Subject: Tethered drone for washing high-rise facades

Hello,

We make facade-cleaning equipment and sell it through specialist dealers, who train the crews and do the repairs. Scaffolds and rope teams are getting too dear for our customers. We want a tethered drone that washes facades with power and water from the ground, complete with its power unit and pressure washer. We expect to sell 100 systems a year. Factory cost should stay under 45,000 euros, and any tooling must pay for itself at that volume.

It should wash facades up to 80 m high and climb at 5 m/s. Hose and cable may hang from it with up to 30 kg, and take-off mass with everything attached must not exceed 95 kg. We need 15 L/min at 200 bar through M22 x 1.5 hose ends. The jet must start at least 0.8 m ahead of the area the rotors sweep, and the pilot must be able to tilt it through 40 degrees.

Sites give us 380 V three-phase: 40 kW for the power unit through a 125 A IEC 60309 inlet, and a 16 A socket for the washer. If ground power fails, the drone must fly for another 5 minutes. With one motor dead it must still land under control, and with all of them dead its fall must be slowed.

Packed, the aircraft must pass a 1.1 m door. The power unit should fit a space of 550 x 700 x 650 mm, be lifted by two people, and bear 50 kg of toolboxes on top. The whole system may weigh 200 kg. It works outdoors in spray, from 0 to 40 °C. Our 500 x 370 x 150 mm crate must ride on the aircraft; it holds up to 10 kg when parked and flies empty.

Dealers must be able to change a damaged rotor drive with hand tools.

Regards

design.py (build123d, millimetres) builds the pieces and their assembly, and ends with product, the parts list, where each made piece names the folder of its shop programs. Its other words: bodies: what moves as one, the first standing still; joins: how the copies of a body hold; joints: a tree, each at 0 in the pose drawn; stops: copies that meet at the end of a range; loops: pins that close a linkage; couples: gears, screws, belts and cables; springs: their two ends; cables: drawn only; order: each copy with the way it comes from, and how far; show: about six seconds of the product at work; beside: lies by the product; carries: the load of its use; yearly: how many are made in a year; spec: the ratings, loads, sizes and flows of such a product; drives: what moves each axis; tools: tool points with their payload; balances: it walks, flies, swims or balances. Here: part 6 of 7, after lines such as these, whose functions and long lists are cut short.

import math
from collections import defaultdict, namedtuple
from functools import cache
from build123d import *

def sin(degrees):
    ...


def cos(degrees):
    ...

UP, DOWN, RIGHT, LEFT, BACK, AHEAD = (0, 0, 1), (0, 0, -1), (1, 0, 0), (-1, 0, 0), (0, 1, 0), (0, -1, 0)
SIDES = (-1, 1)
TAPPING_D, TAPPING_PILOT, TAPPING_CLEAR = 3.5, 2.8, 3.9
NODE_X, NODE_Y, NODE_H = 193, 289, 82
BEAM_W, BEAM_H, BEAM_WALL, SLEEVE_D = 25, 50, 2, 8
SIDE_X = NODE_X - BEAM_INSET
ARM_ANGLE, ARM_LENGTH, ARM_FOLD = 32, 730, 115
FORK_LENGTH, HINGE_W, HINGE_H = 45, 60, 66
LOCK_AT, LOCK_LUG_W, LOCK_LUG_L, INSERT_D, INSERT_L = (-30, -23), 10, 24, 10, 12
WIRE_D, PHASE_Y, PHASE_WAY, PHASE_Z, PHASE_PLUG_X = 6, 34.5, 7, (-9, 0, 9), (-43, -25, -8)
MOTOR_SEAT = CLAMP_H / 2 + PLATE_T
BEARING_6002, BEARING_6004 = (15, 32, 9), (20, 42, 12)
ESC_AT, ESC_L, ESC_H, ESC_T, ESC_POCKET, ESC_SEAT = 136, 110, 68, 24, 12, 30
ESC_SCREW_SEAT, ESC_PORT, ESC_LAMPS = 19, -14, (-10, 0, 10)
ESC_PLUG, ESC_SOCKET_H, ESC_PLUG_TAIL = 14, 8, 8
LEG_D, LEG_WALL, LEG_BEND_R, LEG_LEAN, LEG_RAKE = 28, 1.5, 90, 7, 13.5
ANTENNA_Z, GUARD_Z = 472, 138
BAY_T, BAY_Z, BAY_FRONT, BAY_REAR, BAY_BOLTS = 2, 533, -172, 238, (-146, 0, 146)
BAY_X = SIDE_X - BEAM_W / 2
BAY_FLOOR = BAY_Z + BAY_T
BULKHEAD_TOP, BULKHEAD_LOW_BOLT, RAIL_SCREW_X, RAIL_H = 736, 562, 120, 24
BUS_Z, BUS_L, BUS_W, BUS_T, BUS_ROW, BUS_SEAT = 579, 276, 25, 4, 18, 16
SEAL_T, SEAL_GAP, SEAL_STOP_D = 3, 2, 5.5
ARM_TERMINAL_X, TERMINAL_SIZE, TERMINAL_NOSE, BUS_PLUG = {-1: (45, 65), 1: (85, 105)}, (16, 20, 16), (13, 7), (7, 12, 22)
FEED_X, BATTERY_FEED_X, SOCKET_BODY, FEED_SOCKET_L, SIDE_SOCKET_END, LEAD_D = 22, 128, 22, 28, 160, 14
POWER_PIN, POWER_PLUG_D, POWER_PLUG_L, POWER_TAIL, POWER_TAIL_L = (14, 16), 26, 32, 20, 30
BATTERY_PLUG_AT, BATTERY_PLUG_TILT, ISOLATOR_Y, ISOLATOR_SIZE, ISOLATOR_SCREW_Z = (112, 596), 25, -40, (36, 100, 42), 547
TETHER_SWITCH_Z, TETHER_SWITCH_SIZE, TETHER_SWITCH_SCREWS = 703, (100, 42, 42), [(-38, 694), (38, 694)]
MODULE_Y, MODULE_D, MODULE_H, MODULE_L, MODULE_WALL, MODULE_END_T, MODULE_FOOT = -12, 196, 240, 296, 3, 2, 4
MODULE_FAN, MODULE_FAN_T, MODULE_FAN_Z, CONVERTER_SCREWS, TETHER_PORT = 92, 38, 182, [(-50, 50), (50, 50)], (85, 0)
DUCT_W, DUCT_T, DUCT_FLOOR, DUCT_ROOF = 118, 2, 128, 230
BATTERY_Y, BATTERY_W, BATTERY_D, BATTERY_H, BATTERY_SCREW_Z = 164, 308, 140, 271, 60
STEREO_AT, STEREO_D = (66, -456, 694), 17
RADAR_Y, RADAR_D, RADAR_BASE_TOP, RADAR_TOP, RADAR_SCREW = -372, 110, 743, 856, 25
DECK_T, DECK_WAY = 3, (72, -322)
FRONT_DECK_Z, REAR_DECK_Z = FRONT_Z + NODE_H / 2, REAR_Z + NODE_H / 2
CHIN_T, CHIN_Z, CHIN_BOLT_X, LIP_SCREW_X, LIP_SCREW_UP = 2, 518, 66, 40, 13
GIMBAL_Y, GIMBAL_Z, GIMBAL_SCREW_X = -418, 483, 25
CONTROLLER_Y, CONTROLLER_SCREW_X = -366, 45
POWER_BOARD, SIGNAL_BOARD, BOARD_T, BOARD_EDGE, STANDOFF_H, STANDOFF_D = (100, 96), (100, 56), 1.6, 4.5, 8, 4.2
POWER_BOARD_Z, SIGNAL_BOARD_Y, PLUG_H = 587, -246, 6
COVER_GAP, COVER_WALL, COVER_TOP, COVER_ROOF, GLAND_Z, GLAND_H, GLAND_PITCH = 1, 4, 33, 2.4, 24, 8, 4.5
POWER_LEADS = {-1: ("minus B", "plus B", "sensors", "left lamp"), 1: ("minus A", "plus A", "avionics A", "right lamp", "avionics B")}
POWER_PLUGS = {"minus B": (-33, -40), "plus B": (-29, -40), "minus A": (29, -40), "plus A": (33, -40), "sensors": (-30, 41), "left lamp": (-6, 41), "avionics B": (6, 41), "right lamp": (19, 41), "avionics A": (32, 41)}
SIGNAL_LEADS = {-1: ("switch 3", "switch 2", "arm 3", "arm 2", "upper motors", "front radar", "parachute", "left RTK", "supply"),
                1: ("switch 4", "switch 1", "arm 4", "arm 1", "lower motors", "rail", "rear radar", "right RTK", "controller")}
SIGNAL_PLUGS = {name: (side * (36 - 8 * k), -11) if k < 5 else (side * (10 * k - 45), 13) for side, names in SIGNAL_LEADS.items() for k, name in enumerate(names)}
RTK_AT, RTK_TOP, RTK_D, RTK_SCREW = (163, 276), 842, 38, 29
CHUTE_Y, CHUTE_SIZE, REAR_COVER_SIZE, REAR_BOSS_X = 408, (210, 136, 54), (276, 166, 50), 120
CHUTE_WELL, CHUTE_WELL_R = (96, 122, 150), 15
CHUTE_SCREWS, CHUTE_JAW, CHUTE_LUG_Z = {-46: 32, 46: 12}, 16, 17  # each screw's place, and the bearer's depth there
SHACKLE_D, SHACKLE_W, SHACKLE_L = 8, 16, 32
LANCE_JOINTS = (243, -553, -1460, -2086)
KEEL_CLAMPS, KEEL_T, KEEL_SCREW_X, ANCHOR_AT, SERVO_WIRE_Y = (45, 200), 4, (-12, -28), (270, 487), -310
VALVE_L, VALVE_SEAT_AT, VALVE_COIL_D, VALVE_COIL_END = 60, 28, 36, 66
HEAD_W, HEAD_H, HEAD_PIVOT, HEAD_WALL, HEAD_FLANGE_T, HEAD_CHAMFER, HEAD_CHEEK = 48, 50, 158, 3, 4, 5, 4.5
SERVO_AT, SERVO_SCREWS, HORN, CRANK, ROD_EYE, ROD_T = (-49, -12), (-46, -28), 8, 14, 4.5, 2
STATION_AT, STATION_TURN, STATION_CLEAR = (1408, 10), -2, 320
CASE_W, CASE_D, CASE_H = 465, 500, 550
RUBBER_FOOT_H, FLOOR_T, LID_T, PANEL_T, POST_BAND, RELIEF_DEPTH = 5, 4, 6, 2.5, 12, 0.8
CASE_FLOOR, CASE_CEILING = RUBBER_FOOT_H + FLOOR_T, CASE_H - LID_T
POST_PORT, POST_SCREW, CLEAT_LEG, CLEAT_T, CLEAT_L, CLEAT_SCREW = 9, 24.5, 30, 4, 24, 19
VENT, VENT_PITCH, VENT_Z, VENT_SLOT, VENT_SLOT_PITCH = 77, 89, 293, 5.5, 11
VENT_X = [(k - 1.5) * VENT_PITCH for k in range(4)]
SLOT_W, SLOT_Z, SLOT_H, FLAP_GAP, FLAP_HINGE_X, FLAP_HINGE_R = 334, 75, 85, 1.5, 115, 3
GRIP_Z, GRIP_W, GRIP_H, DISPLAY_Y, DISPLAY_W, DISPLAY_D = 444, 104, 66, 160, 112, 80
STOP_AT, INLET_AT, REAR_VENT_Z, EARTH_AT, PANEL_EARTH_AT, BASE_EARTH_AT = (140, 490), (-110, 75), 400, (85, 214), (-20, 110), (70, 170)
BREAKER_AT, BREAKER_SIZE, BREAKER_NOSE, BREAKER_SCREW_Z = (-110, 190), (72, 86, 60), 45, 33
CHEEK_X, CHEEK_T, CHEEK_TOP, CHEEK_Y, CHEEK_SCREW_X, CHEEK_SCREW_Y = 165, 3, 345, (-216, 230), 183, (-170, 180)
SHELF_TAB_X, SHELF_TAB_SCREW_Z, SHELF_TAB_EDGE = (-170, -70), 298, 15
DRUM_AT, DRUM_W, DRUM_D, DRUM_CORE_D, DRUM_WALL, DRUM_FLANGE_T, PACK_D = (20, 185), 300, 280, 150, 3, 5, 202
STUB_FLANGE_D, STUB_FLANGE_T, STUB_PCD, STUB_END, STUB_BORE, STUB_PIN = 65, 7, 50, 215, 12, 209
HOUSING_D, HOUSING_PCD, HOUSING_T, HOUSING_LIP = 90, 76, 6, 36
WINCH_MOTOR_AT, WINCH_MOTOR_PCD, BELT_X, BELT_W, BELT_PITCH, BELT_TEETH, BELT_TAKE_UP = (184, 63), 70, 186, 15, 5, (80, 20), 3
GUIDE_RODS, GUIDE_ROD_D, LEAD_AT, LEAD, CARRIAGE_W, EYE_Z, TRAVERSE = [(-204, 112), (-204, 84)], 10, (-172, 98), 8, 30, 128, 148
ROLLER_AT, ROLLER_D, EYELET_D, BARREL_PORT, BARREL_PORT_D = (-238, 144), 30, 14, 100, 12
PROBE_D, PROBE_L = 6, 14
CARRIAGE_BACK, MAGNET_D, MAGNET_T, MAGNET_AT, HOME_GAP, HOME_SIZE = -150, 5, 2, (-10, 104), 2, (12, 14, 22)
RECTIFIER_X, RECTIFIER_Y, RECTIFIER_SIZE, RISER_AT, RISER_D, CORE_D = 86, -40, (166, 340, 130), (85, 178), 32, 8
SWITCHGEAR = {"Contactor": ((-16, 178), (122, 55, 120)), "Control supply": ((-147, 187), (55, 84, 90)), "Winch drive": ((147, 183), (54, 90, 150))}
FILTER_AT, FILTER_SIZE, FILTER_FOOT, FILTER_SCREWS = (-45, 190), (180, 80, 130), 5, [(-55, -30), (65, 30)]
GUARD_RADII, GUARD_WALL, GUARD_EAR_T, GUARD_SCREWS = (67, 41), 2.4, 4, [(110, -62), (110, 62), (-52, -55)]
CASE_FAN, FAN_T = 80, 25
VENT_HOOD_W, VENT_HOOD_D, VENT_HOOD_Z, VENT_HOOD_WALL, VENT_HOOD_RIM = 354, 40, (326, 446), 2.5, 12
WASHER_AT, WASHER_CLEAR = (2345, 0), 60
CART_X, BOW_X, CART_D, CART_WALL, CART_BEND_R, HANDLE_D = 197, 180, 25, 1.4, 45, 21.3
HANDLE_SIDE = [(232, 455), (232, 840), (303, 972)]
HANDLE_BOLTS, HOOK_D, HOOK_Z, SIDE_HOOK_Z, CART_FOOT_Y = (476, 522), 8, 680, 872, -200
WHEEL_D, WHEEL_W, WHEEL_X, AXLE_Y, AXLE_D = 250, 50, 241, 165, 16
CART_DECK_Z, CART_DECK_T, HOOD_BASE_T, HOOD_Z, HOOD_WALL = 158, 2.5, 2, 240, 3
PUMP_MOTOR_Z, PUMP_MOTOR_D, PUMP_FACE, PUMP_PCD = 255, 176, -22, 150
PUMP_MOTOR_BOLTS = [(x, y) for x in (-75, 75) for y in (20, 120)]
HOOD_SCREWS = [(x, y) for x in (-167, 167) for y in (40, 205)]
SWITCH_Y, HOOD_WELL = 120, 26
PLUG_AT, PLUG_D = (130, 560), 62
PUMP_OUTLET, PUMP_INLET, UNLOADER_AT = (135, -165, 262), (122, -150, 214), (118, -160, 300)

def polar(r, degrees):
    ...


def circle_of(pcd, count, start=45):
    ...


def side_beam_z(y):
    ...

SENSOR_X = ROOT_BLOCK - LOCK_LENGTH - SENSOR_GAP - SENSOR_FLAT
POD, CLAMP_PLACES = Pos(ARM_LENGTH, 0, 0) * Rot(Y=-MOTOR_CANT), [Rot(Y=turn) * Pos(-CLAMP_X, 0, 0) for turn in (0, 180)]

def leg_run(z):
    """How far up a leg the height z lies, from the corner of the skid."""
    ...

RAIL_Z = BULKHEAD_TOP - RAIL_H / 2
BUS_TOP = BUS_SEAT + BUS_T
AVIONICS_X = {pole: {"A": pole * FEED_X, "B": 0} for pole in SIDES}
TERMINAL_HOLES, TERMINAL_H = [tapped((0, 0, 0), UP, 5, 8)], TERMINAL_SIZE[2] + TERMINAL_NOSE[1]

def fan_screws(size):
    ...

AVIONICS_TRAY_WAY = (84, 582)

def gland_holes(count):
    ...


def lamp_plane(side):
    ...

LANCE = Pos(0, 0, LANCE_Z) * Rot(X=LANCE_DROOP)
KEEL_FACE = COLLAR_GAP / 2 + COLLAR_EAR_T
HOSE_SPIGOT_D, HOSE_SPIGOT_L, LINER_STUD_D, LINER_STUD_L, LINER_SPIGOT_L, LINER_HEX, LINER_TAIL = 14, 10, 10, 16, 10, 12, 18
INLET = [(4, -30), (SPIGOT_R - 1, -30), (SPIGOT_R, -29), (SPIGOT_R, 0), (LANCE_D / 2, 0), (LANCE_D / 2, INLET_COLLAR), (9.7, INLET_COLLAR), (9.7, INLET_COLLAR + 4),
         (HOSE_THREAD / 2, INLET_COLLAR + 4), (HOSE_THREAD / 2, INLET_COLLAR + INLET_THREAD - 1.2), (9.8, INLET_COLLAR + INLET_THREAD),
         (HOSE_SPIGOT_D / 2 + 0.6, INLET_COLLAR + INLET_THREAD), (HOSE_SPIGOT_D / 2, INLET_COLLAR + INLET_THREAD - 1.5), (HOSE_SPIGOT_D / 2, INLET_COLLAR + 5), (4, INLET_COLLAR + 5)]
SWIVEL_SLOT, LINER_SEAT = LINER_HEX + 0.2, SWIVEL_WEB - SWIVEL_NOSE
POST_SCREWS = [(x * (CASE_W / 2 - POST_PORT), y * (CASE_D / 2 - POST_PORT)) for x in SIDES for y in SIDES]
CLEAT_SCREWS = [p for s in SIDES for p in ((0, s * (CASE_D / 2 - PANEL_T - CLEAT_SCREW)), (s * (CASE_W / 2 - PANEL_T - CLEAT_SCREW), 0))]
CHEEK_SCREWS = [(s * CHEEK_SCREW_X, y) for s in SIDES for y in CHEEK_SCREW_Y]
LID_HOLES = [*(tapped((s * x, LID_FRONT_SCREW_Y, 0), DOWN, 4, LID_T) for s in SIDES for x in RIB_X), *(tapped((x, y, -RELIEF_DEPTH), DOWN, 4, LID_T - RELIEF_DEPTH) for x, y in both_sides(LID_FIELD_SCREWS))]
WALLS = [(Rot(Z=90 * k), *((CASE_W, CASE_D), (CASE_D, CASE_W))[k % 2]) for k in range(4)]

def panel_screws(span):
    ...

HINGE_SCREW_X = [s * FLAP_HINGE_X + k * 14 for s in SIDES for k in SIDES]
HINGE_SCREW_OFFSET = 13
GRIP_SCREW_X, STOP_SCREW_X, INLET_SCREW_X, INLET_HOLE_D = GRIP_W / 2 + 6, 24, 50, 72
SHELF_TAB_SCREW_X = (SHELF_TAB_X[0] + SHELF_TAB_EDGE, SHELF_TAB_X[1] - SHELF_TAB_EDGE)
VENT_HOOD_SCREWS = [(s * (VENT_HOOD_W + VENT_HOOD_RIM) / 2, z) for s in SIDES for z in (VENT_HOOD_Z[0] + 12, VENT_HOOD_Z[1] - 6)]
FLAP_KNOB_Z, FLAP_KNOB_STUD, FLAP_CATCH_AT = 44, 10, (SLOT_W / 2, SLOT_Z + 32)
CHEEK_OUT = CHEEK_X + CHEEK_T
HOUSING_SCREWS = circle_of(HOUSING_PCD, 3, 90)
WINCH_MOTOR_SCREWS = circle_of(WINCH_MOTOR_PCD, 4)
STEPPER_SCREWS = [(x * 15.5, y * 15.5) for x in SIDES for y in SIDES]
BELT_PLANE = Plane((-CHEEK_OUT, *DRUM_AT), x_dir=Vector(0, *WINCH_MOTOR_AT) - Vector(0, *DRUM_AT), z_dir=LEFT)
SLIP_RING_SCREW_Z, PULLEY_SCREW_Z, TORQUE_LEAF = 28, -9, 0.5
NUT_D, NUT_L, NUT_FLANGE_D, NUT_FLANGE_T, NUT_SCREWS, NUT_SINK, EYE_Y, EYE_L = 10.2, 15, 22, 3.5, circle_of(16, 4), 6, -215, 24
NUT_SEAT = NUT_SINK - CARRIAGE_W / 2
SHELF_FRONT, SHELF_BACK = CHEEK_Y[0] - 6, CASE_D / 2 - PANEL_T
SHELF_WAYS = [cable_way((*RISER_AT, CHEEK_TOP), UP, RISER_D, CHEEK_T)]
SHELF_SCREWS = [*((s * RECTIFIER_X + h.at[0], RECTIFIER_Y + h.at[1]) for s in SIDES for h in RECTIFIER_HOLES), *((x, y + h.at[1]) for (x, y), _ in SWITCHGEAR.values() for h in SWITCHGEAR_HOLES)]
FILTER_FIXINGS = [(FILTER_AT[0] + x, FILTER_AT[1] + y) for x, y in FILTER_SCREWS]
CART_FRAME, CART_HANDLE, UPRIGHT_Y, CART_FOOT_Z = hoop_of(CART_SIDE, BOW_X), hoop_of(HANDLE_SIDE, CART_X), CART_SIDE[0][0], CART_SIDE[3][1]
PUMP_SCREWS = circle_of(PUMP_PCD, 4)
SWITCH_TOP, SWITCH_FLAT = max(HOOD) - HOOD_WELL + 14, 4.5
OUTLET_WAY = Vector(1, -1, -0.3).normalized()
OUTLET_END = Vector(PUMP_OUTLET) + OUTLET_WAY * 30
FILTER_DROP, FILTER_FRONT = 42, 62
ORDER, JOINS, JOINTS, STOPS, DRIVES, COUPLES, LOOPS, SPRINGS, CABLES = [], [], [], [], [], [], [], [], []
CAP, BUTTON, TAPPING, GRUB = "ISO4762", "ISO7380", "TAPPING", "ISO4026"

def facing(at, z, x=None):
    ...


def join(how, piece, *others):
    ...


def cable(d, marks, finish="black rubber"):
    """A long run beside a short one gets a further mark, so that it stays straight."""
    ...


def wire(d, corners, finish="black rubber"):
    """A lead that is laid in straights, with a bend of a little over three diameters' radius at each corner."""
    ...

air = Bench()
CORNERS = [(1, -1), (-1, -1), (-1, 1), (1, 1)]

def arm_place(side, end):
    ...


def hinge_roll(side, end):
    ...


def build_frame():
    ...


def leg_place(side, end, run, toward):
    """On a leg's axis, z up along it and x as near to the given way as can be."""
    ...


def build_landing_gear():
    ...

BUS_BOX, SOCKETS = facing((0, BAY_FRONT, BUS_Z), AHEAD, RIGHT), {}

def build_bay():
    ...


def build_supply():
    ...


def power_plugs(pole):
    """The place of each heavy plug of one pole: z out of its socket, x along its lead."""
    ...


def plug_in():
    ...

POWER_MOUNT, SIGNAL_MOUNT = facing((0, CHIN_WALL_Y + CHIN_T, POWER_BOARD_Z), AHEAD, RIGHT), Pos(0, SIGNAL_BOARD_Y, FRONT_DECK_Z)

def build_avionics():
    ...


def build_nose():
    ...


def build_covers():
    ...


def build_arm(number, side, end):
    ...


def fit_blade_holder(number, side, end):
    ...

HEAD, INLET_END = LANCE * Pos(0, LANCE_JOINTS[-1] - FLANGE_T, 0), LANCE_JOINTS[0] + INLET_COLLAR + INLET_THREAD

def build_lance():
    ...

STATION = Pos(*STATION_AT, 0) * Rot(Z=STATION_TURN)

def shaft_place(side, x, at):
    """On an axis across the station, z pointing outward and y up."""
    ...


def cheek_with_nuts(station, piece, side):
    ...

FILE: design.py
def build_winch(station):
    cheek, sheet = cheek_with_nuts(station, "Left cheek", -1)
    join("glue", sheet, cheek.put("Home switch", Pos(-CHEEK_X, CARRIAGE_BACK + HOME_GAP, MAGNET_AT[1]), RIGHT, 10))
    station.fit(cheek, UP, 40)
    station.screws(BUTTON, 5, 10, [(-CHEEK_SCREW_X, y, RUBBER_FOOT_H) for y in CHEEK_SCREW_Y], UP)
    motor = station.unit([("Winch motor", None), ("Winch motor shaft", "winch rotor")], shaft_place(-1, CHEEK_X, WINCH_MOTOR_AT), RIGHT, 60)
    station.screws(BUTTON, 5, 10, [(-CHEEK_OUT, WINCH_MOTOR_AT[0] + y, WINCH_MOTOR_AT[1] + z) for y, z in WINCH_MOTOR_SCREWS], RIGHT)
    traverse = station.step([station.copy("Traverse motor", shaft_place(1, -CHEEK_OUT, LEAD_AT)), station.copy("Lead screw", shaft_place(1, -CHEEK_OUT, LEAD_AT), "lead screw"),
                             station.copy("Lead nut", shaft_place(1, NUT_SEAT, LEAD_AT), "level wind")], LEFT, 360)
    station.screws(BUTTON, 3, 8, [(-CHEEK_X, LEAD_AT[0] + y, LEAD_AT[1] + z) for y, z in STEPPER_SCREWS], LEFT)
    station.several("Guide rod", [shaft_place(1, 0, at) for at in GUIDE_RODS], RIGHT, 20)
    station.unit([("Roller axle", None), ("Fairlead roller", "fairlead")], shaft_place(1, 0, ROLLER_AT), RIGHT, 20)
    station.screws(BUTTON, 5, 12, [(-CHEEK_OUT, y, z) for y, z in [*GUIDE_RODS, ROLLER_AT]], RIGHT)
    guide = station.aside("carriage", body="level wind")
    join("glue", guide.put("Carriage"), guide.put("Cable eyelet", facing((0, EYE_Y, EYE_Z), BACK), AHEAD, 30),
         guide.put("Switch magnet", facing((MAGNET_AT[0], CARRIAGE_BACK, MAGNET_AT[1]), AHEAD), BACK, 10))
    station.fit(guide, RIGHT, 200)
    for y, z in NUT_SCREWS:
        station.at(body="level wind").screws(BUTTON, 3, 10, [(NUT_SEAT - NUT_FLANGE_T, LEAD_AT[0] + y, LEAD_AT[1] + z)], RIGHT, 20)
        station.brought_in((0, y, 0), (0, 0, 2 * CHEEK_TOP))

    drum = station.aside("drum", body="winch drum")
    barrel = drum.put("Drum barrel", shaft_place(1, 0, DRUM_AT))
    for s in SIDES:
        join("weld", barrel, drum.put("Drum flange", shaft_place(s, DRUM_W / 2, DRUM_AT), (s, 0, 0), 20))  # TIG fillet
    stubs = {}
    for s in SIDES:
        end = drum.at(shaft_place(s, DRUM_W / 2, DRUM_AT))
        stubs[s] = end.put("Drum stub", way=UP, travel=10)
        end.screws(CAP, 5, 12, [(x, y, STUB_FLANGE_T) for x, y in circle_of(STUB_PCD, 4)], DOWN)
    axis = drum.at(shaft_place(1, 0, DRUM_AT))
    axis.bush(stubs[1], (0, 0, STUB_END), DOWN, STUB_BORE - 3, STUB_BORE, STUB_END - DRUM_W // 2 + 6)
    axis.bush(barrel, (DRUM_CORE_D / 2 - 0.3, 0, BARREL_PORT), LEFT, 6, BARREL_PORT_D, 6)  # grips the inner end of the tether
    join("glue", barrel, axis.put("Barrel probe", facing((DRUM_CORE_D / 2 - 0.1, 0, 0), LEFT), RIGHT, PROBE_L + 2))
    drum.put("Cable pack", shaft_place(1, 0, DRUM_AT), in_place="wound")
    station.fit(drum, RIGHT, 70)

    cheek, sheet = cheek_with_nuts(station, "Right cheek", 1)
    join("press", sheet, cheek.put("Screw bush", shaft_place(1, CHEEK_X, LEAD_AT), LEFT, 10))
    station.fit(cheek, RIGHT, 70)
    station.screws(BUTTON, 5, 10, [(CHEEK_SCREW_X, y, RUBBER_FOOT_H) for y in CHEEK_SCREW_Y], UP)
    station.screws(BUTTON, 5, 12, [(CHEEK_OUT, y, z) for y, z in [*GUIDE_RODS, ROLLER_AT]], LEFT)
    for s in SIDES:
        end = station.at(shaft_place(s, CHEEK_OUT, DRUM_AT))
        bearing = end.aside(f"drum bearing {s + 2}")
        housing = bearing.put("Bearing housing")
        outer, inner = bearing.unit([("Drum bearing outer", None), ("Drum bearing inner", "winch drum")], Location(), DOWN, 15)
        join("press", housing, outer)
        join("press", stubs[s], inner)
        end.fit(bearing, UP, 55)
        if s > 0:
            end.unit([("Slip ring stator", None), ("Slip ring rotor", "winch drum")], Location(), UP, 55)
            end.at(body="winch drum").screws(GRUB, 4, 8, [(0, BEARING_6004[0] / 2 + 8, SLIP_RING_SCREW_Z)], AHEAD, 30)
        end.screws(BUTTON, 5, 12, [(x, y, HOUSING_T + TORQUE_LEAF * (s > 0 and k == 0)) for k, (x, y) in enumerate(HOUSING_SCREWS)], DOWN)
    wheel = station.at(shaft_place(-1, BELT_X, DRUM_AT), "winch drum")
    big = wheel.put("Drum pulley", way=UP, travel=35)
    join("press", stubs[-1], wheel.put("Pulley pin", facing((-15, 0, STUB_PIN - BELT_X), RIGHT), LEFT, 35))
    pinion = station.at(shaft_place(-1, BELT_X, WINCH_MOTOR_AT), "winch rotor")
    small = pinion.put("Motor pulley", way=UP, travel=35)
    pinion.screws(GRUB, 4, 6, [(0, 13, PULLEY_SCREW_Z)], AHEAD)
    drive = station.at(BELT_PLANE.location)
    belt = drive.put("Winch belt", Pos(0, 0, BELT_X + 1 - CHEEK_OUT), in_place="threaded")  # looped over both pulleys while the motor is slack
    drive.put("Belt guard", way=UP, travel=55)
    drive.screws(BUTTON, 5, 10, [(x, y, GUARD_EAR_T) for x, y in GUARD_SCREWS], DOWN)
    station.joint("winch drum", "station", (0, *DRUM_AT), RIGHT)
    station.joint("winch rotor", "station", (0, *WINCH_MOTOR_AT), RIGHT)
    station.joint("level wind", "station", (0, *LEAD_AT), RIGHT, "slide", range=[-TRAVERSE, TRAVERSE])
    station.joint("lead screw", "station", (0, *LEAD_AT), RIGHT)
    station.joint("fairlead", "station", (0, *ROLLER_AT), RIGHT)
    COUPLES.extend([{"follows": "winch rotor", "drive": "winch drum", "between": [small, big], "belt": belt},
                    {"follows": "lead screw", "drive": "level wind", "ratio": -360 / LEAD, "between": traverse[1:], "unit": True}])
    DRIVES.extend([{"joint": "winch drum", "by": motor, "rated": 5, "peak": 15, "speed": 4500, "brake": True}, {"joint": "level wind", "by": traverse[:2], "rated": 100, "peak": 150, "speed": 80}])


def build_shelf(station):
    shelf, top = station.aside("supply shelf"), CHEEK_TOP + CHEEK_T
    sheet = shelf.put("Supply shelf")
    join("press", sheet, *shelf.several("Clinch nut", [facing((x, SHELF_BACK - CHEEK_T, SHELF_TAB_SCREW_Z), AHEAD) for x in SHELF_TAB_SCREW_X], AHEAD, 5))
    join("glue", sheet, shelf.put("Drum thermometer", Pos(0, DRUM_AT[0], CHEEK_TOP), DOWN, 10))
    shelf.grommets(SHELF_WAYS)
    shelf.several("Case fan", [facing((x, SHELF_FRONT, VENT_Z), AHEAD, RIGHT) for x in VENT_X], AHEAD)
    shelf.screws(BUTTON, 4, 10, [(x + dx, SHELF_FRONT + CHEEK_T, VENT_Z + dz) for x in VENT_X for dx, dz in fan_screws(CASE_FAN)], AHEAD)
    shelf.several("Rectifier", [Pos(s * RECTIFIER_X, RECTIFIER_Y, top) for s in SIDES], UP)
    for piece, (at, _) in SWITCHGEAR.items():
        shelf.put(piece, Pos(*at, top), UP)
    shelf.screws(BUTTON, 5, 10, [(x, y, CHEEK_TOP) for x, y in SHELF_SCREWS], UP)
    shelf.bolts(BUTTON, 5, 16, [(*EARTH_AT, CHEEK_TOP)], UP, CHEEK_T)  # earth stud
    shelf.put("Mains filter", Pos(*FILTER_AT, CHEEK_TOP), DOWN)
    shelf.screws(BUTTON, 5, 10, [(x, y, top) for x, y in FILTER_FIXINGS], DOWN)
    station.fit(shelf, UP, 150)
    station.screws(BUTTON, 5, 10, [(x, y, top) for x, y in CHEEK_SCREWS], DOWN)


def fit_flap(front):
    sill, sheet = front.at(Pos(0, SLOT_Z, 0)), front.put("Front panel")
    opened = Pos(0, 0, FLAP_HINGE_R) * Rot(X=90) * Pos(0, 0, -FLAP_HINGE_R)
    flap = sill.at(opened, "cable flap")
    catch = front.put("Flap catch", Pos(*FLAP_CATCH_AT, 0), DOWN, 10)
    join("glue", sheet, catch, *front.several("Edge guard", [Pos(s * SLOT_W / 2, SLOT_Z + SLOT_H / 2, 0) * Rot(Z=180 * (s < 0)) for s in SIDES], UP, 10))
    hinges = [sill.step([sill.copy("Hinge leaf", Pos(s * FLAP_HINGE_X, 0, 0)), flap.copy("Hinge wing", Pos(s * FLAP_HINGE_X, 0, 0))], UP, 10) for s in SIDES]
    sill.bolts(BUTTON, 3, 10, [(x, -HINGE_SCREW_OFFSET, 1.5) for x in HINGE_SCREW_X], DOWN, PANEL_T + 1.5)
    door = flap.put("Cable flap", way=DOWN, travel=10)
    flap.bolts(BUTTON, 3, 10, [(x, HINGE_SCREW_OFFSET, 1.5) for x in HINGE_SCREW_X], DOWN, PANEL_T + 1.5)
    flap.put("Flap knob", Pos(0, FLAP_KNOB_Z, 0), UP, 12)
    flap.nuts(4, [(0, FLAP_KNOB_Z, -PANEL_T)], DOWN)
    sill.joint("cable flap", "station", (0, 0, FLAP_HINGE_R), LEFT, range=[0, 90], holds_by=hinges[0])
    STOPS.extend([{"joint": "cable flap", "at": 0, "between": hinges[0]}, {"joint": "cable flap", "at": 90, "between": [door, catch]}])


def build_station():
    station = air.aside("ground station", STATION, "station")
    base = station.put("Station base", Pos(0, 0, CASE_FLOOR))
    join("glue", base, *station.several("Rubber foot", [Pos(x * (CASE_W / 2 - 35), y * (CASE_D / 2 - 35), RUBBER_FOOT_H) for x in SIDES for y in SIDES], DOWN, 10))
    station.bolts(BUTTON, 5, 16, [(*BASE_EARTH_AT, RUBBER_FOOT_H)], UP, FLOOR_T)  # earth stud
    build_winch(station)
    build_shelf(station)
    station.several("Corner post", [turn * Pos(-span / 2, -depth / 2, 0) for turn, span, depth in WALLS], UP, 20)
    for turn, span, depth in WALLS:
        station.at(turn).put("Panel cleat", Pos(0, PANEL_T - depth / 2, CASE_FLOOR), AHEAD, 50)
    station.screws(BUTTON, 6, 16, [(x, y, RUBBER_FOOT_H) for x, y in POST_SCREWS], UP)
    station.screws(BUTTON, 4, 8, [(x, y, RUBBER_FOOT_H) for x, y in CLEAT_SCREWS], UP)
    lid = station.aside("station lid")
    join("glue", lid.put("Station lid", Pos(0, 0, CASE_H)), lid.put("Display", Pos(0, DISPLAY_Y, CASE_H), DOWN, 10), lid.put("Lid seal", Pos(0, 0, CASE_CEILING - SEAL_T), DOWN, 35))
    lid.several("Panel cleat", [turn * Pos(0, PANEL_T - depth / 2, CASE_CEILING) * Rot(Y=180) for turn, span, depth in WALLS], DOWN, 20)
    lid.screws(BUTTON, 4, 10, [(x, y, CASE_H) for x, y in CLEAT_SCREWS], DOWN)
    lid.at(Pos(0, 0, CASE_H)).screws(BUTTON, 4, 6, [hole.at for hole in LID_HOLES], DOWN)  # they only close their threads
    station.fit(lid, UP, 50)
    station.screws(BUTTON, 6, 16, [(x, y, CASE_H) for x, y in POST_SCREWS], DOWN)
    for k, (turn, span, depth) in enumerate(WALLS):
        place = turn * facing((0, -depth / 2, 0), AHEAD, RIGHT)
        wall = station.aside(f"station wall {k + 1}", place)
        if k == 0:
            fit_flap(wall)
        elif k == 2:
            join("glue", wall.put("Rear panel"), wall.put("Vent hood", way=UP, travel=20))
            wall.bolts(BUTTON, 4, 12, [(x, z, VENT_HOOD_WALL) for x, z in VENT_HOOD_SCREWS], DOWN, PANEL_T + VENT_HOOD_WALL)
            for piece, (x, z), reach in (("Stop button", STOP_AT, STOP_SCREW_X), ("Mains inlet", INLET_AT, INLET_SCREW_X)):
                wall.put(piece, Pos(x, z, 0), UP, 20)
                wall.bolts(BUTTON, 4, 12, [(x + s * reach, z, 2) for s in SIDES], DOWN, PANEL_T + 2)
            wall.put("Main breaker", Pos(*BREAKER_AT, 0), DOWN, 30)
            wall.screws(BUTTON, 4, 10, [(BREAKER_AT[0], BREAKER_AT[1] + s * BREAKER_SCREW_Z, 0) for s in SIDES], DOWN)
            wall.bolts(BUTTON, 5, 16, [(*PANEL_EARTH_AT, 0)], DOWN, PANEL_T)  # earth stud
        else:
            wall.put("Side panel")
            wall.put("Recessed grip", Pos(0, GRIP_Z, 0), UP, 25)
            wall.bolts(BUTTON, 4, 12, [(s * GRIP_SCREW_X, GRIP_Z, 2) for s in SIDES], DOWN, PANEL_T + 2)
        station.at(place).fit(wall, UP, 70)
        station.at(place).screws(BUTTON, 4, 8, [(x, z, 0) for x, z in panel_screws(span)], DOWN)
    station.screws(BUTTON, 5, 10, [(x, CASE_D / 2, SHELF_TAB_SCREW_Z) for x in SHELF_TAB_SCREW_X], AHEAD)
    air.fit(station, UP, 100)
    # No guide holds it: it stands on the ground, and is carried out of the rotors' reach before they start
    air.joint("station", "airframe", (*STATION_AT, 0), RIGHT, "slide", range=[0, STATION_CLEAR], loose=True)


WASHER = Pos(*WASHER_AT, 0)
OUTLET_NUT = facing(OUTLET_END, OUTLET_WAY)

def build_washer():
    cart = air.aside("pressure washer", WASHER, "washer")
    frame = cart.put("Cart frame")
    join("weld", frame, cart.put("Axle", Pos(0, AXLE_Y, WHEEL_D / 2), DOWN, 30), cart.put("Cart deck", way=UP, travel=30))  # MAG fillets
    cart.several("Cart foot", [Pos(s * CART_X, CART_FOOT_Y, 0) for s in SIDES], DOWN, 20)
    cart.screws(TAPPING, TAPPING_D, 13, [(s * CART_X, CART_FOOT_Y, 4) for s in SIDES], UP)
    for s, name in zip(SIDES, ("left wheel", "right wheel")):
        end = cart.at(shaft_place(s, WHEEL_X, (AXLE_Y, WHEEL_D / 2)))
        inner = end.put("Axle clip", Pos(0, 0, -WHEEL_W / 2 - 0.2) * Rot(X=180), UP, 70)
        end.unit([("Wheel hub", name), ("Tyre", name)], Location(), UP, 70)
        join("clamp", "Axle-1", inner, end.put("Axle clip", Pos(0, 0, WHEEL_W / 2 + 0.2), UP, 10))
        end.joint(name, "washer", (0, 0, 0), (0, 0, s))
    tray = cart.aside("hood base")
    join("press", tray.put("Hood base"), *tray.several("Clinch nut", [facing((x, y, HOOD_Z - HOOD_BASE_T), DOWN) for x, y in HOOD_SCREWS], DOWN, 5))
    cart.fit(tray, UP, 30)
    cart.put("Pump motor", way=UP, travel=100)
    cart.screws(CAP, 8, 16, [(x, y, CART_DECK_Z) for x, y in PUMP_MOTOR_BOLTS], UP)
    cart.unit([("Pump crankcase", None), ("Pump head", None)], Location(), AHEAD, 30)
    cart.screws(CAP, 8, 25, [(x, PUMP_FACE - 10, PUMP_MOTOR_Z + z) for x, z in PUMP_SCREWS], BACK)
    cart.put("Hood", Rot(Z=-90), UP, 300)
    cart.screws(BUTTON, 5, 10, [(x, y, HOOD_Z + 5) for x, y in HOOD_SCREWS], DOWN)
    join("press", "Pump motor-1", cart.put("Switch knob", Pos(0, SWITCH_Y, SWITCH_TOP), UP, 30))
    cart.put("Unloader knob", Pos(*UNLOADER_AT), UP, 20)
    bowl = cart.at(Pos(*PUMP_INLET))
    bowl.put("Inlet filter", way=DOWN, travel=15)
    bowl.put("Water coupling", facing((0, -FILTER_FRONT, -FILTER_DROP), AHEAD), AHEAD, 15)
    cart.put("Hose nut", OUTLET_NUT, tuple(OUTLET_WAY), 15)
    handle = cart.aside("cart handle")
    tube = handle.put("Cart handle")
    (low_y, low_z), (top_y, top_z) = HANDLE_SIDE[1:]
    hooks = handle.several("Hose hook", [Pos(s * CART_X, UPRIGHT_Y - HANDLE_D / 2, HOOK_Z) * Rot(Z=-90) for s in SIDES], AHEAD, 20)
    hook = handle.put("Cord hook", Pos(CART_X + HANDLE_D / 2, low_y + (top_y - low_y) * (SIDE_HOOK_Z - low_z) / (top_z - low_z), SIDE_HOOK_Z), RIGHT, 20)
    join("weld", tube, *hooks, hook)  # MAG fillets
    cart.fit(handle, UP, 100)
    cart.bolts(BUTTON, 6, 35, [(s * CART_X, UPRIGHT_Y - CART_D / 2, z) for s in SIDES for z in HANDLE_BOLTS], BACK, CART_D)
    air.fit(cart, UP, 100)
    air.at(WASHER, "washer").put("Washer plug", facing((*PLUG_AT, PLUG_D / 2), BACK), UP, 70)
    # No guide holds it: it stands on the ground, and is wheeled clear of the station
    air.joint("washer", "airframe", (*WASHER_AT, 0), RIGHT, "slide", range=[0, WASHER_CLEAR], loose=True)


build_frame()
build_landing_gear()
build_avionics()
build_bay()
for number, corner in enumerate(CORNERS, 1):
    build_arm(number, *corner)
build_supply()
plug_in()
build_nose()
build_covers()
build_lance()
for number, corner in enumerate(CORNERS, 1):
    fit_blade_holder(number, *corner)
build_station()
build_washer()


# ---------------------------------------------------------------- Cables and hoses
#
# Mains, 400 V 80 A, in single cores of 16 mm2: inlet, main breaker with residual current trip, filter, contactor, two rectifiers. Earth: from the inlet
#   to the stud on the rear panel, and on to the studs of shelf and base and a cleat of the lid; the other panels lie bare on the cleats.
# Station, 400 V 1 A from behind the breaker to the fuses of the winch drive, and from there to the control supply, 24 V 3.7 A: servo with encoder and brake,
#   stepper with its home switch, display, stop circuit, four fans. The display sets the rectifiers, and works out the hottest wound turn
#   from the current, the thermometer over the outer turns and the probe under the buried ones, whose lead passes the slip ring. With 90 m wound, that turn
#   settles near 95 C in hover on a day of 30 C; the tether bears 200 C. At 130 C the pilot is warned, and at 150 C the rectifiers are cut back.
# Stop button: one contact cuts the contactor's coil, the other the winch drive; the water valve falls shut, and the aircraft flies on its battery.
# Tether, 2 x 2 mm2, 1000 V 25 A at the converter's full load, 14 A in hover: rectifiers, slip ring, drum, level wind, socket of the air module. The fibre runs in the same cable.
# Flight bus, 58 V, in leads of 70 mm2: the converter (430 A) feeds the bars through the tether switch, whose ideal diode and 500 A fuse keep a fault of either side
#   from the other, and which conducts only while the battery switch enables it through a lead of its own: one button makes the bars dead.
#   The battery (616 A at the peak) joins them through its switch, whose ideal diode lets it take over at once but be charged with 20 A only.
#   Each speed controller (120 A) has a pair of 10 mm2 wires with a plug at each end and its own 100 A fuse,
#   and gives its motor 77 A at the peak through three 10 mm2 wires and a plug; the motors have no encoder or brake.
# The converter feeds its two fans, 48 V 2.1 A, and through the connector rail the water valve, 24 V 0.5 A, which the flight controller opens.
# Power board, with two feeds from the bus, each with its own 10 A fuse, leads, plug, clamp diode and capacitor, and three fused converters for up to 160 V.
#   Feed A gives 12 V A for the right lamp and one input of the flight controller, which feeds gimbal, cameras and nozzle servo. Feed B gives 12 V B for the left lamp
#   and the other input, and 24 V 1.6 A for the signal board. Each lamp has its own fuse. Either feed alone keeps the controller and all motor signals alive.
#   Each voltage has a plug series of its own, so that no lead fits where it does harm: JST VH for the feeds, XA for 24 V, XH for the controller's 12 V, PH for the lamps.
# Signal board: a PWM line for each motor, the upper and the lower motors in leads of their own; CAN at 250 kbit/s and a fused 24 V branch for each of radars,
#   RTK receivers, parachute and connector rail; the four lock sensors in series, which give 3 V only when every lock screw is home.
# The parachute's trigger has its own cell.
# Washer, 400 V 11 A: its own plug and cord to the protection switch on the motor.
# Water, 15 L/min at 20 MPa: pump with unloader, hose, valve, liner in the lance, nozzle. Hose and liner stand among the cables

RED_WIRE, EARTH_WIRE, MAINS_WIRES = "#b3201a plastic", "#8fb52a plastic", ("#6b4226 plastic", "black rubber", "#8b9096 plastic")
POLES = {1: RED_WIRE, -1: "black rubber"}


def shifted(marks, side, a, b):
    """The marks of one strand of a bundle: a along side, which is carried round the bends, and b square to it."""
    points, side, out = [Vector(p) for _, p in marks], Vector(side), []
    for k, (body, _) in enumerate(marks):
        way = ((points[min(k + 1, len(points) - 1)] - points[k]) + (points[k] - points[max(k - 1, 0)])).normalized()
        side = (side - way * way.dot(side)).normalized()
        out.append((body, [round(v, 2) for v in points[k] + side * a + way.cross(side) * b]))
    return out


def board_lead(mount, size, leads, plugs, name):
    """From its plug through its hole in the gland; returns these corners, and the hole's place across the board."""
    side = 1 if name in leads[1] else -1
    hole, end = gland_holes(len(leads[side]))[leads[side].index(name)], side * size[0] / 2
    return air.at(mount).marks((*plugs[name], STANDOFF_H + BOARD_T + PLUG_H / 3), (*plugs[name], GLAND_Z), (end - side * (2 + abs(plugs[name][1] - hole) / 8), hole, GLAND_Z)), hole


def power_lead(name, x):
    """It turns at x, outside the gusset."""
    corners, hole = board_lead(POWER_MOUNT, POWER_BOARD, POWER_LEADS, POWER_PLUGS, name)
    return corners + air.at(POWER_MOUNT).marks((x, hole, GLAND_Z))


def signal_lead(name, x):
    corners, hole = board_lead(SIGNAL_MOUNT, SIGNAL_BOARD, SIGNAL_LEADS, SIGNAL_PLUGS, name)
    return corners + air.at(SIGNAL_MOUNT).marks((x, hole, GLAND_Z))


def bus_plug(x, pole, back=24):
    """Straight into a plug on the bus box."""
    end = BUS_TOP + TERMINAL_H + BUS_PLUG[2]
    return air.at(BUS_BOX).marks((x, pole * BUS_ROW, end + back), (x, pole * BUS_ROW, end))


def under_beam(side, x, drop, *stations):
    return air.marks(*((side * x, y, side_beam_z(y) - BEAM_H / 2 - drop) for y in stations))


def along_beam(side, drop):
    """A signal wire's way under a side beam, from the rear to the front of the bus box."""
    return [*under_beam(side, SIDE_X + 11, drop + 5, 170, 0, -150), *air.marks((side * 174, -204 - drop, 586), (side * 148, -224 - drop, 598))]


def down_the_deck(name, side):
    """From a plug of the signal board through the hole beside its cover."""
    k = SIGNAL_LEADS[side].index(name)
    x, y = side * (80 + 8 * (k % 2)), SIGNAL_BOARD_Y + 2.2 * (k - 4)
    return [*signal_lead(name, side * 60), *air.marks((x, y, FRONT_DECK_Z + GLAND_Z), (x, y, FRONT_DECK_Z - 12))]


def to_the_nose(name, side, x, y):
    """From a plug of the signal board through the front hole of the deck."""
    return [*signal_lead(name, side * x), *air.marks((side * x, y, FRONT_DECK_Z + GLAND_Z), (side * x, y, FRONT_DECK_Z - 12))]


def wire_arm(number, side, end):
    hand, name = -side * end, f"arm {number}"
    fork, arm, port = air.at(arm_place(side, end)), air.at(arm_place(side, end), name), ARM_LENGTH - ESC_AT + ESC_PORT
    # The leads run in a smooth sleeve with three set turns, which pay out as the arm folds; a shock cord across the turns draws them back as it opens.
    slack = [(480 - 32 * k, *polar(15, 90 * k)) for k in range(13)]
    wire(3, arm.marks((port - 62, 0, 0), (60, 0, 0)))
    trunk = [*arm.marks((port - 50, 0, 0), *slack, (50, 0, 0), (4, 0, 0)), *fork.marks((-4, 0, 0), (-50, 0, 0), (-FORK_LENGTH - 36, 0, 0), (-FORK_LENGTH - 56, 0, 0))]
    onward = [] if end < 0 else [*air.marks((side * 128, 254, 676), (side * 138, 250, 646)), *under_beam(side, SIDE_X - 4, 38, 228), *under_beam(side, SIDE_X + 2, 16, 170, 0, -150),
                                 *air.marks((side * 168, -204, 584), (side * 148, -226, 584))]
    shell, pod = ESC_SEAT + ESC_POCKET - BOARD_T - ESC_SOCKET_H - 2, arm.at(POD)
    for s, x in zip(SIDES, ARM_TERMINAL_X[end]):
        for pole, finish in POLES.items():
            controller = arm.marks((port, s * (shell + 2 - ESC_PLUG_TAIL), pole * 3.2), (port, s * 3.3, pole * 3.2))
            plug = bus_plug(side * x, pole, 26 - 4 * s * (end > 0))
            over = air.marks((side * (x + 34), plug[0][1][1], plug[0][1][2])) if end > 0 else air.marks((side * (x + 16), -264, 612 + 3 * s)) if pole < 0 else []
            wire(WIRE_D, [*controller, *shifted(trunk + onward, UP, pole * 3.3, s * 3.3), *over, *plug], finish)
        level = s * hand
        for k, z in enumerate(PHASE_Z[::-level]):
            wire(WIRE_D, arm.marks((port + 50, s * PHASE_Y, z), (ARM_LENGTH + PHASE_PLUG_X[0], s * PHASE_Y, z)))
            wire(WIRE_D, [*arm.marks((ARM_LENGTH + PHASE_PLUG_X[2], s * PHASE_Y, z), (ARM_LENGTH + 13 + 6.5 * k, s * PHASE_Y, z)), *pod.marks((13 + 6.5 * k, s * (40 - 2.5 * k), level * (MOTOR_SEAT + 10)))])
    wire(2.5, arm.marks((port + 5, -shell, 0), (port + 5, shell, 0)))
    homeward = air.marks((side * 100, -250, 638)) if end < 0 else air.marks((side * 110, -238, 638))
    wire(2.5, [*arm.marks((port - 5, -shell, 0), (port - 5, -3, 0)), *shifted(trunk + onward, UP, 7, 0), *homeward, *down_the_deck(name, side)[::-1]])
    hinge = air.at(arm_place(side, end) * hinge_roll(side, end))
    sensor = hinge.marks((SENSOR_X, hand * LOCK_AT[0], -HINGE_H / 2 - 2), (SENSOR_X, hand * LOCK_AT[0], -HINGE_H / 2 - (12 if end < 0 else 18)))
    if end < 0:
        way = air.marks((side * 172, -332, 588), (side * 116, -328, 588), (side * 106, -304, 588), (side * 100, -272, 590), (side * 88, -254, 630))
    else:
        way = [*air.marks((side * 186, 346, 644), (side * 150, 340, 666), (side * 114, 328, 666), (side * 106, 300, 662), (side * 112, 258, 640)), *under_beam(side, SIDE_X + 2, 40, 228), *along_beam(side, 4), *air.marks((side * 104, -240, 638))]
    wire(2.5, [*sensor, *way, *down_the_deck(f"switch {number}", side)[::-1]])


def wire_airframe():
    for s, finish in POLES.items():
        tails = {name: air.at(place).marks((POWER_TAIL_L, 0, POWER_TAIL)) for name, place in power_plugs(s).items()}
        if s > 0:
            (module_x, y, _), (feed_x, _, _) = tails["module"][0][1], tails["feed"][0][1]
            wire(LEAD_D, tails["module"] + air.marks((module_x, y, TETHER_SWITCH_Z), (TETHER_SWITCH_SIZE[0] / 2, y, TETHER_SWITCH_Z)), finish)
            wire(LEAD_D, air.marks((feed_x, y, TETHER_SWITCH_Z - TETHER_SWITCH_SIZE[2] / 2)) + tails["feed"], finish)
        else:
            wire(LEAD_D, tails["module"] + tails["feed"], finish)
        (x, _, z), drop = tails["side"][0][1], BATTERY_PLUG_AT[1] - BUS_Z + BUS_ROW
        battery = tails["battery"] + air.at(power_plugs(s)["battery"]).marks((drop / sin(BATTERY_PLUG_TILT), 0, POWER_TAIL))
        if s > 0:
            wire(LEAD_D, battery + air.marks((x - 2, ISOLATOR_Y + ISOLATOR_SIZE[1] / 2, z)), finish)
            wire(LEAD_D, air.marks((x, ISOLATOR_Y - ISOLATOR_SIZE[1] / 2, z)) + tails["side"], finish)
        else:
            wire(LEAD_D, battery + tails["side"], finish)
        wire(2.5, air.at(Pos(s * 124, MODULE_Y, BAY_FLOOR)).marks((0, 55, DUCT_FLOOR), (0, 55, MODULE_FAN_Z - 20), (0, MODULE_FAN / 2, MODULE_FAN_Z - 20)))
        way_x, way_z = AVIONICS_TRAY_WAY
        pole = "plus" if s > 0 else "minus"
        wire(3, [*power_lead(f"{pole} B", -way_x), *air.marks((-way_x, -284, way_z + 2.2 * s), (-16, -272, BUS_Z + 9 * s)), *bus_plug(AVIONICS_X[s]["B"], s, 14)], finish)
        onward = [(38, -274, 588)] if s > 0 else [(40, -276, 562), (-8, -268, 548)]
        wire(3, [*power_lead(f"{pole} A", way_x - 1.5), *air.marks((way_x - 1.5, -284, way_z + 1 + 3.4 * s), *onward), *bus_plug(AVIONICS_X[s]["A"], s, 14)], finish)
    wire(3, air.marks((BAY_X, -72, 570), (BAY_X - 6.5, -84, 571), (BAY_X - 6.5, -118, 580), (134, -130, 640), (124, -160, 690), (96, -160, TETHER_SWITCH_Z), (TETHER_SWITCH_SIZE[0] / 2, -160, TETHER_SWITCH_Z)))
    cable(3, air.marks((-50, BAY_FRONT - 9, BULKHEAD_TOP + 3), (-48, BAY_FRONT + 4, 752), (-44, -140, 744), (-40, MODULE_Y - MODULE_D / 2, 722)))
    cable(3, air.marks((140, BAY_FRONT - 9, BULKHEAD_TOP + 3), (146, -160, 752), (156, -110, 738), (158, 80, 754), (BATTERY_W / 2, BATTERY_Y - 50, 760)))
    wire(3, [*signal_lead("rail", 70), *air.marks((70, -200, 692), (30, BAY_FRONT - 9, 696), (30, BAY_FRONT - 9, RAIL_Z - RAIL_H / 2))])
    lance, head = air.at(LANCE), air.at(HEAD)
    wire(3, [*air.marks((-140, BAY_FRONT - 9, BULKHEAD_TOP + 3), (-140, BAY_FRONT - 9, 754), (-166, -140, 738), (-194, -110, 676), (-194, -100, 545), (-160, -50, 508), (-90, 250, 505)),
             *lance.marks((-VALVE_COIL_END - 20, INLET_END + VALVE_SEAT_AT, 0), (-VALVE_COIL_END, INLET_END + VALVE_SEAT_AT, 0))])

    top, front = CHIN_Z + CHIN_T + 22, CONTROLLER_Y - 28
    for name, x, y in (("avionics A", 82, -352), ("avionics B", 86, -360)):
        wire(3, [*power_lead(name, x), *air.marks((x, y, top + 20), (52, y, top + 20), (52, y, top))])
    wire(3, [*power_lead("sensors", -79), *air.marks((-79, -322, FRONT_DECK_Z + GLAND_Z)), *signal_lead("supply", -72)[::-1]])
    for name, side, x, y in (("upper motors", -1, 66, -346), ("lower motors", 1, 66, -346), ("controller", 1, 70, -354)):
        wire(3, [*to_the_nose(name, side, x, -320), *air.marks((side * 54, y, 646), (side * 42, y, 600), (side * 42, y, top))])
    wire(3, [*to_the_nose("front radar", -1, 70, -328), *air.marks((0, RADAR_Y, FRONT_DECK_Z - 14), (0, RADAR_Y, FRONT_DECK_Z + DECK_T))])
    wire(2.5, air.marks((0, front, top - 10), (0, GIMBAL_Y, top - 10), (0, GIMBAL_Y, CHIN_Z)))
    for s, hand in ((-1, "left"), (1, "right")):
        lamp = air.at(lamp_plane(s).location).marks((0, 0, -11), (0, 0, -24))
        wire(2.5, [*lamp, *air.marks((s * 92, -400, 630)), *power_lead(f"{hand} lamp", s * 90)[::-1]])
        wire(2.5, air.marks((s * STEREO_AT[0], STEREO_AT[1] + 30, STEREO_AT[2]), (s * 68, -408, 692), (s * 76, -328, 684), (s * 76, -328, 650), (s * 46, -376, 620), (s * 46, -376, top)))
        leg = air.at(leg_place(s, -1, leg_run(ANTENNA_Z), (-s, 0, 0)))
        wire(2.5, [*leg.marks((LEG_D / 2 + 3, 0, 20), (30, 0, 34)), *air.marks((s * 130, -322, 522), (s * 90, -328, 536), (s * 76, CONTROLLER_Y + 20, top - 6), (s * 58, CONTROLLER_Y + 20, top - 6))])
        rtk = air.marks((s * (RTK_AT[0] - 23), RTK_AT[1] - 4, REAR_DECK_Z + 7), (s * 110, 260, REAR_DECK_Z + 14), (s * 106, 256, 660))
        wire(2.5, [*rtk, *under_beam(s, SIDE_X - 4, 44, 236), *along_beam(s, 8), *air.marks((s * 100, -236, 636)), *down_the_deck(f"{hand} RTK", s)[::-1]])
    for s, name, start in ((-1, "parachute", [(-24, CHUTE_Y - CHUTE_WELL[1] / 2, 650), (-24, 326, 650), (-100, 262, 640)]),
                           (1, "rear radar", [(118, 392, 170), (140, 378, 185), (165, 366, 240), (176, 356, 300), (150, 300, 540), (134, 262, 618)])):
        wire(2.5, [*air.marks(*start), *under_beam(s, SIDE_X - 2, 48, 238), *along_beam(s, 12), *air.marks((s * 96, -234, 634)), *down_the_deck(name, s)[::-1]])
    for s in SIDES:  # the legs of the parachute's bridle, each with a sewn eye in its shackle, pass over the cover and under the lid
        eye = REAR_DECK_Z + CHUTE_LUG_Z + SHACKLE_L - 1
        cable(8, air.marks((s * CHIN_BOLT_X, NODE_Y - 4, eye), (s * CHIN_BOLT_X, NODE_Y + 12, eye + 1), (s * 60, 330, eye + 16), (s * 54, 352, eye + 20), (s * 50, 372, REAR_DECK_Z + DECK_T + CHUTE_SIZE[2])))
    wire(2.5, air.marks((34, -392, 214), (70, -386, 216), (150, -370, 226), (178, -356, 300), (160, -318, 460), (110, -326, 520), (90, -336, 540), (78, CONTROLLER_Y + 8, top - 6), (58, CONTROLLER_Y + 8, top - 6)))
    wire(2.5, [*air.marks((54, -344, top), (54, -344, top + 12), (way_x + 3, -332, way_z - 14), (way_x + 3, -316, way_z), (way_x + 3, -288, way_z), (50, -299, 526), (20, -299, 490)),
               *lance.marks((0, SERVO_WIRE_Y, 28), (0, SERVO_WIRE_Y - 1, 7), (0, SERVO_WIRE_Y - 40, 7), (0, -1200, 7), (0, LANCE_JOINTS[-1] + 60, 6.2)),
               *head.marks((0, 0, 6.2), (-2, -11, 5.6), (-10, -18, 1), (-12, SERVO_AT[0] + 24, SERVO_AT[1] + 6.5))])
    cable(8, [*lance.marks((0, LANCE_JOINTS[0] + INLET[0][1] - LINER_TAIL, 0), (0, -1200, 0)), *head.marks((0, 0, 0), (0, -56, 0)), *head.at(body="nozzle tilt").marks((0, LINER_SEAT + LINER_TAIL - HEAD_PIVOT, 0))])


def wire_station():
    case, drum, top = air.at(STATION, "station"), air.at(STATION, "winch drum"), CHEEK_TOP + CHEEK_T
    (contactor, contactor_y), (supply, supply_y), (drive, drive_y) = (({s: x + s * size[0] / 2 for s in SIDES}, y) for (x, y), size in SWITCHGEAR.values())
    rectifier_top, drive_top, filter_end = top + RECTIFIER_SIZE[2], top + SWITCHGEAR["Winch drive"][1][2], FILTER_AT[0] + FILTER_SIZE[0] / 2
    inside, gap, loft, display = CASE_D / 2 - PANEL_T, CHEEK_Y[1] + 9, rectifier_top + 30, CASE_H - LID_T - 24
    (inlet_x, inlet_z), (breaker_x, breaker_z), breaker_y = INLET_AT, BREAKER_AT, inside - 38

    def lead(d, *corners, finish="black rubber"):
        wire(d, case.marks(*corners), finish)

    for k, finish in enumerate(MAINS_WIRES, -1):
        x, y, riser = 18 * k - breaker_x, contactor_y + 9 * k, RISER_AT[0]
        lead(CORE_D, (12 * k - inlet_x, CASE_D / 2 - 12, inlet_z), (x, breaker_y, inlet_z), (x, breaker_y, breaker_z - BREAKER_SIZE[1] / 2), finish=finish)
        lead(CORE_D, (x, breaker_y, breaker_z + BREAKER_SIZE[1] / 2), (x, breaker_y, 272 + 10 * k), (filter_end, breaker_y, 272 + 10 * k), finish=finish)
        lead(CORE_D, (filter_end, y, 305), (riser, y, 305), (riser, y, 420), (contactor[1], y, 420), finish=finish)
        x = contactor[-1] - 36 - 9 * k
        lead(CORE_D, (contactor[-1], y, 453), (x, y, 453), (x, y, loft), (x, 90, loft), (x, 90, rectifier_top), finish=finish)
        lead(CORE_D, (-40, 70 + 9 * k, rectifier_top), (-40, 70 + 9 * k, loft), (40, 70 + 9 * k, loft), (40, 70 + 9 * k, rectifier_top), finish=finish)
    lead(8, (-40, 20, rectifier_top), (-40, 20, loft), (40, 20, loft), (40, 20, rectifier_top))
    lead(8, (150, 90, rectifier_top), (150, 90, loft), (205, 90, loft), (205, 90, DRUM_AT[1]), (205, DRUM_AT[0] + 31, DRUM_AT[1]))
    y, z = DRUM_AT
    wire(6, drum.marks((CHEEK_OUT + 51, y + 1.4, z), (BARREL_PORT, y + 1.4, z), (BARREL_PORT, y + DRUM_CORE_D / 2, z)))
    wire(2.5, drum.marks((CHEEK_OUT + 51, y - 3, z), (0, y - 3, z), (0, y + DRUM_CORE_D / 2 - PROBE_L, z)))
    lead(3, (214, y + 31, z), (214, 102, z), (214, 102, loft + 8), (64, 126, loft + 8), (64, 126, display))
    lead(8, (contactor[1], contactor_y, 450), (drive[-1], contactor_y, 450))
    lead(7, (drive[-1], 217, 400), (supply[1], 217, 400))
    stud, shelf_stud = (-PANEL_EARTH_AT[0], CASE_D / 2 - 16, PANEL_EARTH_AT[1]), (*EARTH_AT, top + 13)
    lead(CORE_D, (-inlet_x - 18, CASE_D / 2 - 12, inlet_z - 16), (-inlet_x - 26, 204, inlet_z - 16), (stud[0] + 8, 204, stud[2]), stud, finish=EARTH_WIRE)
    lead(CORE_D, stud, (10, gap, stud[2] + 40), (10, gap, 390), (*EARTH_AT, 390), shelf_stud, finish=EARTH_WIRE)
    lead(4, shelf_stud, (80, 226, 390), (40, 226, CASE_CEILING - 26), (0, 226, CASE_CEILING - 26), (0, inside - CLEAT_T, CASE_CEILING - 26), finish=EARTH_WIRE)
    lead(4, stud, (30, 214, 90), (*BASE_EARTH_AT, 45), (*BASE_EARTH_AT, RUBBER_FOOT_H + 16), finish=EARTH_WIRE)
    lead(7, (drive[-1], 222, 440), (40, gap, 440), (40, gap, 190), (-53, WINCH_MOTOR_AT[0], 150), (-53, WINCH_MOTOR_AT[0], WINCH_MOTOR_AT[1] + 42))
    lead(4, (drive[-1], 222, 420), (26, gap, 420), (26, gap, 316), (-205, gap, 310), (-212, 0, 290), (-198, LEAD_AT[0], 220), (-198, LEAD_AT[0], LEAD_AT[1] + 21))
    lead(4, (drive[-1], DISPLAY_Y, drive_top - 12), (50, DISPLAY_Y, drive_top - 12), (50, DISPLAY_Y, display))
    lead(4, (-STOP_AT[0], CASE_D / 2 - 14, STOP_AT[1]), (-STOP_AT[0], 214, STOP_AT[1]), (-60, 198, STOP_AT[1]), (-60, 198, top + SWITCHGEAR["Contactor"][1][2]))
    lead(4, (6 - STOP_AT[0], CASE_D / 2 - 14, STOP_AT[1] + 6), (6 - STOP_AT[0], 219, STOP_AT[1] + 6), (60, 219, drive_top - 8), (drive[-1], 212, drive_top - 8))
    lead(3, (60, DISPLAY_Y - 40, display), (60, DISPLAY_Y - 44, rectifier_top))
    lead(3, (0, DRUM_AT[0] + 16, CHEEK_TOP - 6), (0, 100, CHEEK_TOP - 8), (RISER_AT[0] + 10, 140, CHEEK_TOP - 20), (RISER_AT[0] + 10, RISER_AT[1] - 5, CHEEK_TOP - 20),
         (RISER_AT[0] + 10, RISER_AT[1] - 5, 430), (60, DISPLAY_Y - 16, 470), (60, DISPLAY_Y - 16, display))
    home_y, home_z = CARRIAGE_BACK + HOME_GAP + HOME_SIZE[1], MAGNET_AT[1]
    lead(2.5, (6 - CHEEK_X, home_y, home_z), (6 - CHEEK_X, -86, home_z - 20), (-198, -86, home_z - 24), (-198, -130, LEAD_AT[1]), (-198, LEAD_AT[0] + 21, LEAD_AT[1]))
    fans = SHELF_FRONT - FAN_T / 2
    lead(3, (supply[-1], supply_y, 400), (-206, supply_y, 400), (-208, 100, 360), (-208, fans, VENT_Z), (VENT_X[0] - CASE_FAN / 2, fans, VENT_Z))
    for left, right in zip(VENT_X, VENT_X[1:]):
        cable(2.5, case.marks((left + CASE_FAN / 2, fans, VENT_Z + 30), (right - CASE_FAN / 2, fans, VENT_Z + 30)))

def lay_tethers():
    station, washer, lance = air.at(STATION, "station"), air.at(WASHER, "washer"), air.at(LANCE)
    plug, sling, eye = (TETHER_PORT[0], MODULE_Y + TETHER_PORT[1]), (104, 240, 298), (KEEL_FACE + KEEL_T + 22, ANCHOR_AT[0], ANCHOR_AT[1] - 17)
    cable(6, [*station.marks((0, DRUM_AT[0] - 20, DRUM_AT[1] - PACK_D / 2 - 3), (0, -90, 106)), *station.at(body="level wind").marks((0, -152, EYE_Z - 4), (0, -188, EYE_Z), (0, -218, EYE_Z - 0.2)),
              *station.marks((-6, -246, EYE_Z - 3), (-56, -277, 112), (-170, -270, 90)),
              *air.marks((1069, -262, 39), (849, -230, 5), (593, -170, 20), (464, 10, 39), (360, 150, 69), (290, 226, 109), (236, 232, 177), (168, 238, 255), sling, (84, 170, 350), (84, 50, 372), (*plug, 440), (*plug, BAY_FLOOR + MODULE_FOOT - 52))])
    # Aramid slings take the weight of both tethers. They hang from the anchor 60 behind the crate, and the tether has slack from there to its socket.
    cable(3, air.marks(eye, sling))
    cable(3, air.marks(eye, (50, 276, 400), (24, 290, 322)))
    coil = [(2042 + (170 + 22 * cos(67 * k)) * cos(45 * k), 462 + (170 + 22 * cos(67 * k)) * sin(45 * k), 8 + 0.9 * (56 - k + 4)) for k in range(4, 57)]
    outlet = washer.at(OUTLET_NUT)
    inlet_y = INLET_END + VALVE_L
    cable(13, [*lance.marks((0, inlet_y + 46, 0), (0, inlet_y + 60, 0)), *air.marks((-2, 408, 438), (-5, 428, 423), (-9, 436, 396), (-13, 424, 366), (-14, 390, 348), (-2, 335, 335), (24, 290, 322), (110, 260, 270), (205, 244, 206), (291, 262, 150), (433, 549, 60), (804, 790, 7), (1050, 758, 7), (1276, 682, 7), (1720, 640, 40)),
               *air.marks(*coil), *air.marks((2330, 470, 7), (2560, 330, 7), (2665, 76, 7), (2716, -107, 7), (2750, -214, 12)), *air.at(body="washer").marks((2712, -235, 70), (2610, -262, 170)), *outlet.marks((0, 0, 70), (0, 0, 46))])
    hank = [(-178 + 40 * sin(60 * k), 275 + 3 * k, 330 - (78 - k) * cos(60 * k)) for k in range(16)]
    cable(9, washer.marks((-50, 165, 370), (-84, 192, 340), (-104, 205, 270), (-112, 232, 200), (-135, 268, 205), *hank, (-156, 300, 500), (-72, 262, 497), (-10, 300, 400), (60, 390, 150), (PLUG_AT[0] - 6, PLUG_AT[1] - 60, 36), (*PLUG_AT, PLUG_D / 2)))


for number, corner in enumerate(CORNERS, 1):
    wire_arm(number, *corner)
wire_airframe()
wire_station()
lay_tethers()


# ---------------------------------------------------------------- Pieces

AL, AL_SHEET, AL_PROFILE, STEEL, STAINLESS, NYLON = "aluminium 6061-T6", "aluminium 5052-H32", "aluminium 6063-T6", "mild steel S235", "stainless steel 303", "PA6-GF30"
BLACK, SLATE, CHAMPAGNE = "#1d1e21 anodised", "#55595f anodised", "#bcae9e anodised"
GREY, DARK, JET, RED, POWDER = "#8b9096 plastic", "#3a3d42 plastic", "#1b1c1e plastic", "#c0281e plastic", "#18191b paint"


def made(material, finish, *pieces, **words):
    return {piece: {"folder": piece.lower().replace(" ", "_"), "material": material, "finish": finish, **words} for piece in pieces}


def thread(d, pitch, start, end, male=False):
    return {"male": male, "d": d, "pitch": pitch, "from": list(start), "to": list(end)}


def ports(holes):
    return [thread(h.tap, h.pitch, h.at, Vector(h.at) + Vector(h.along) * h.depth) for h in holes if h.tap]
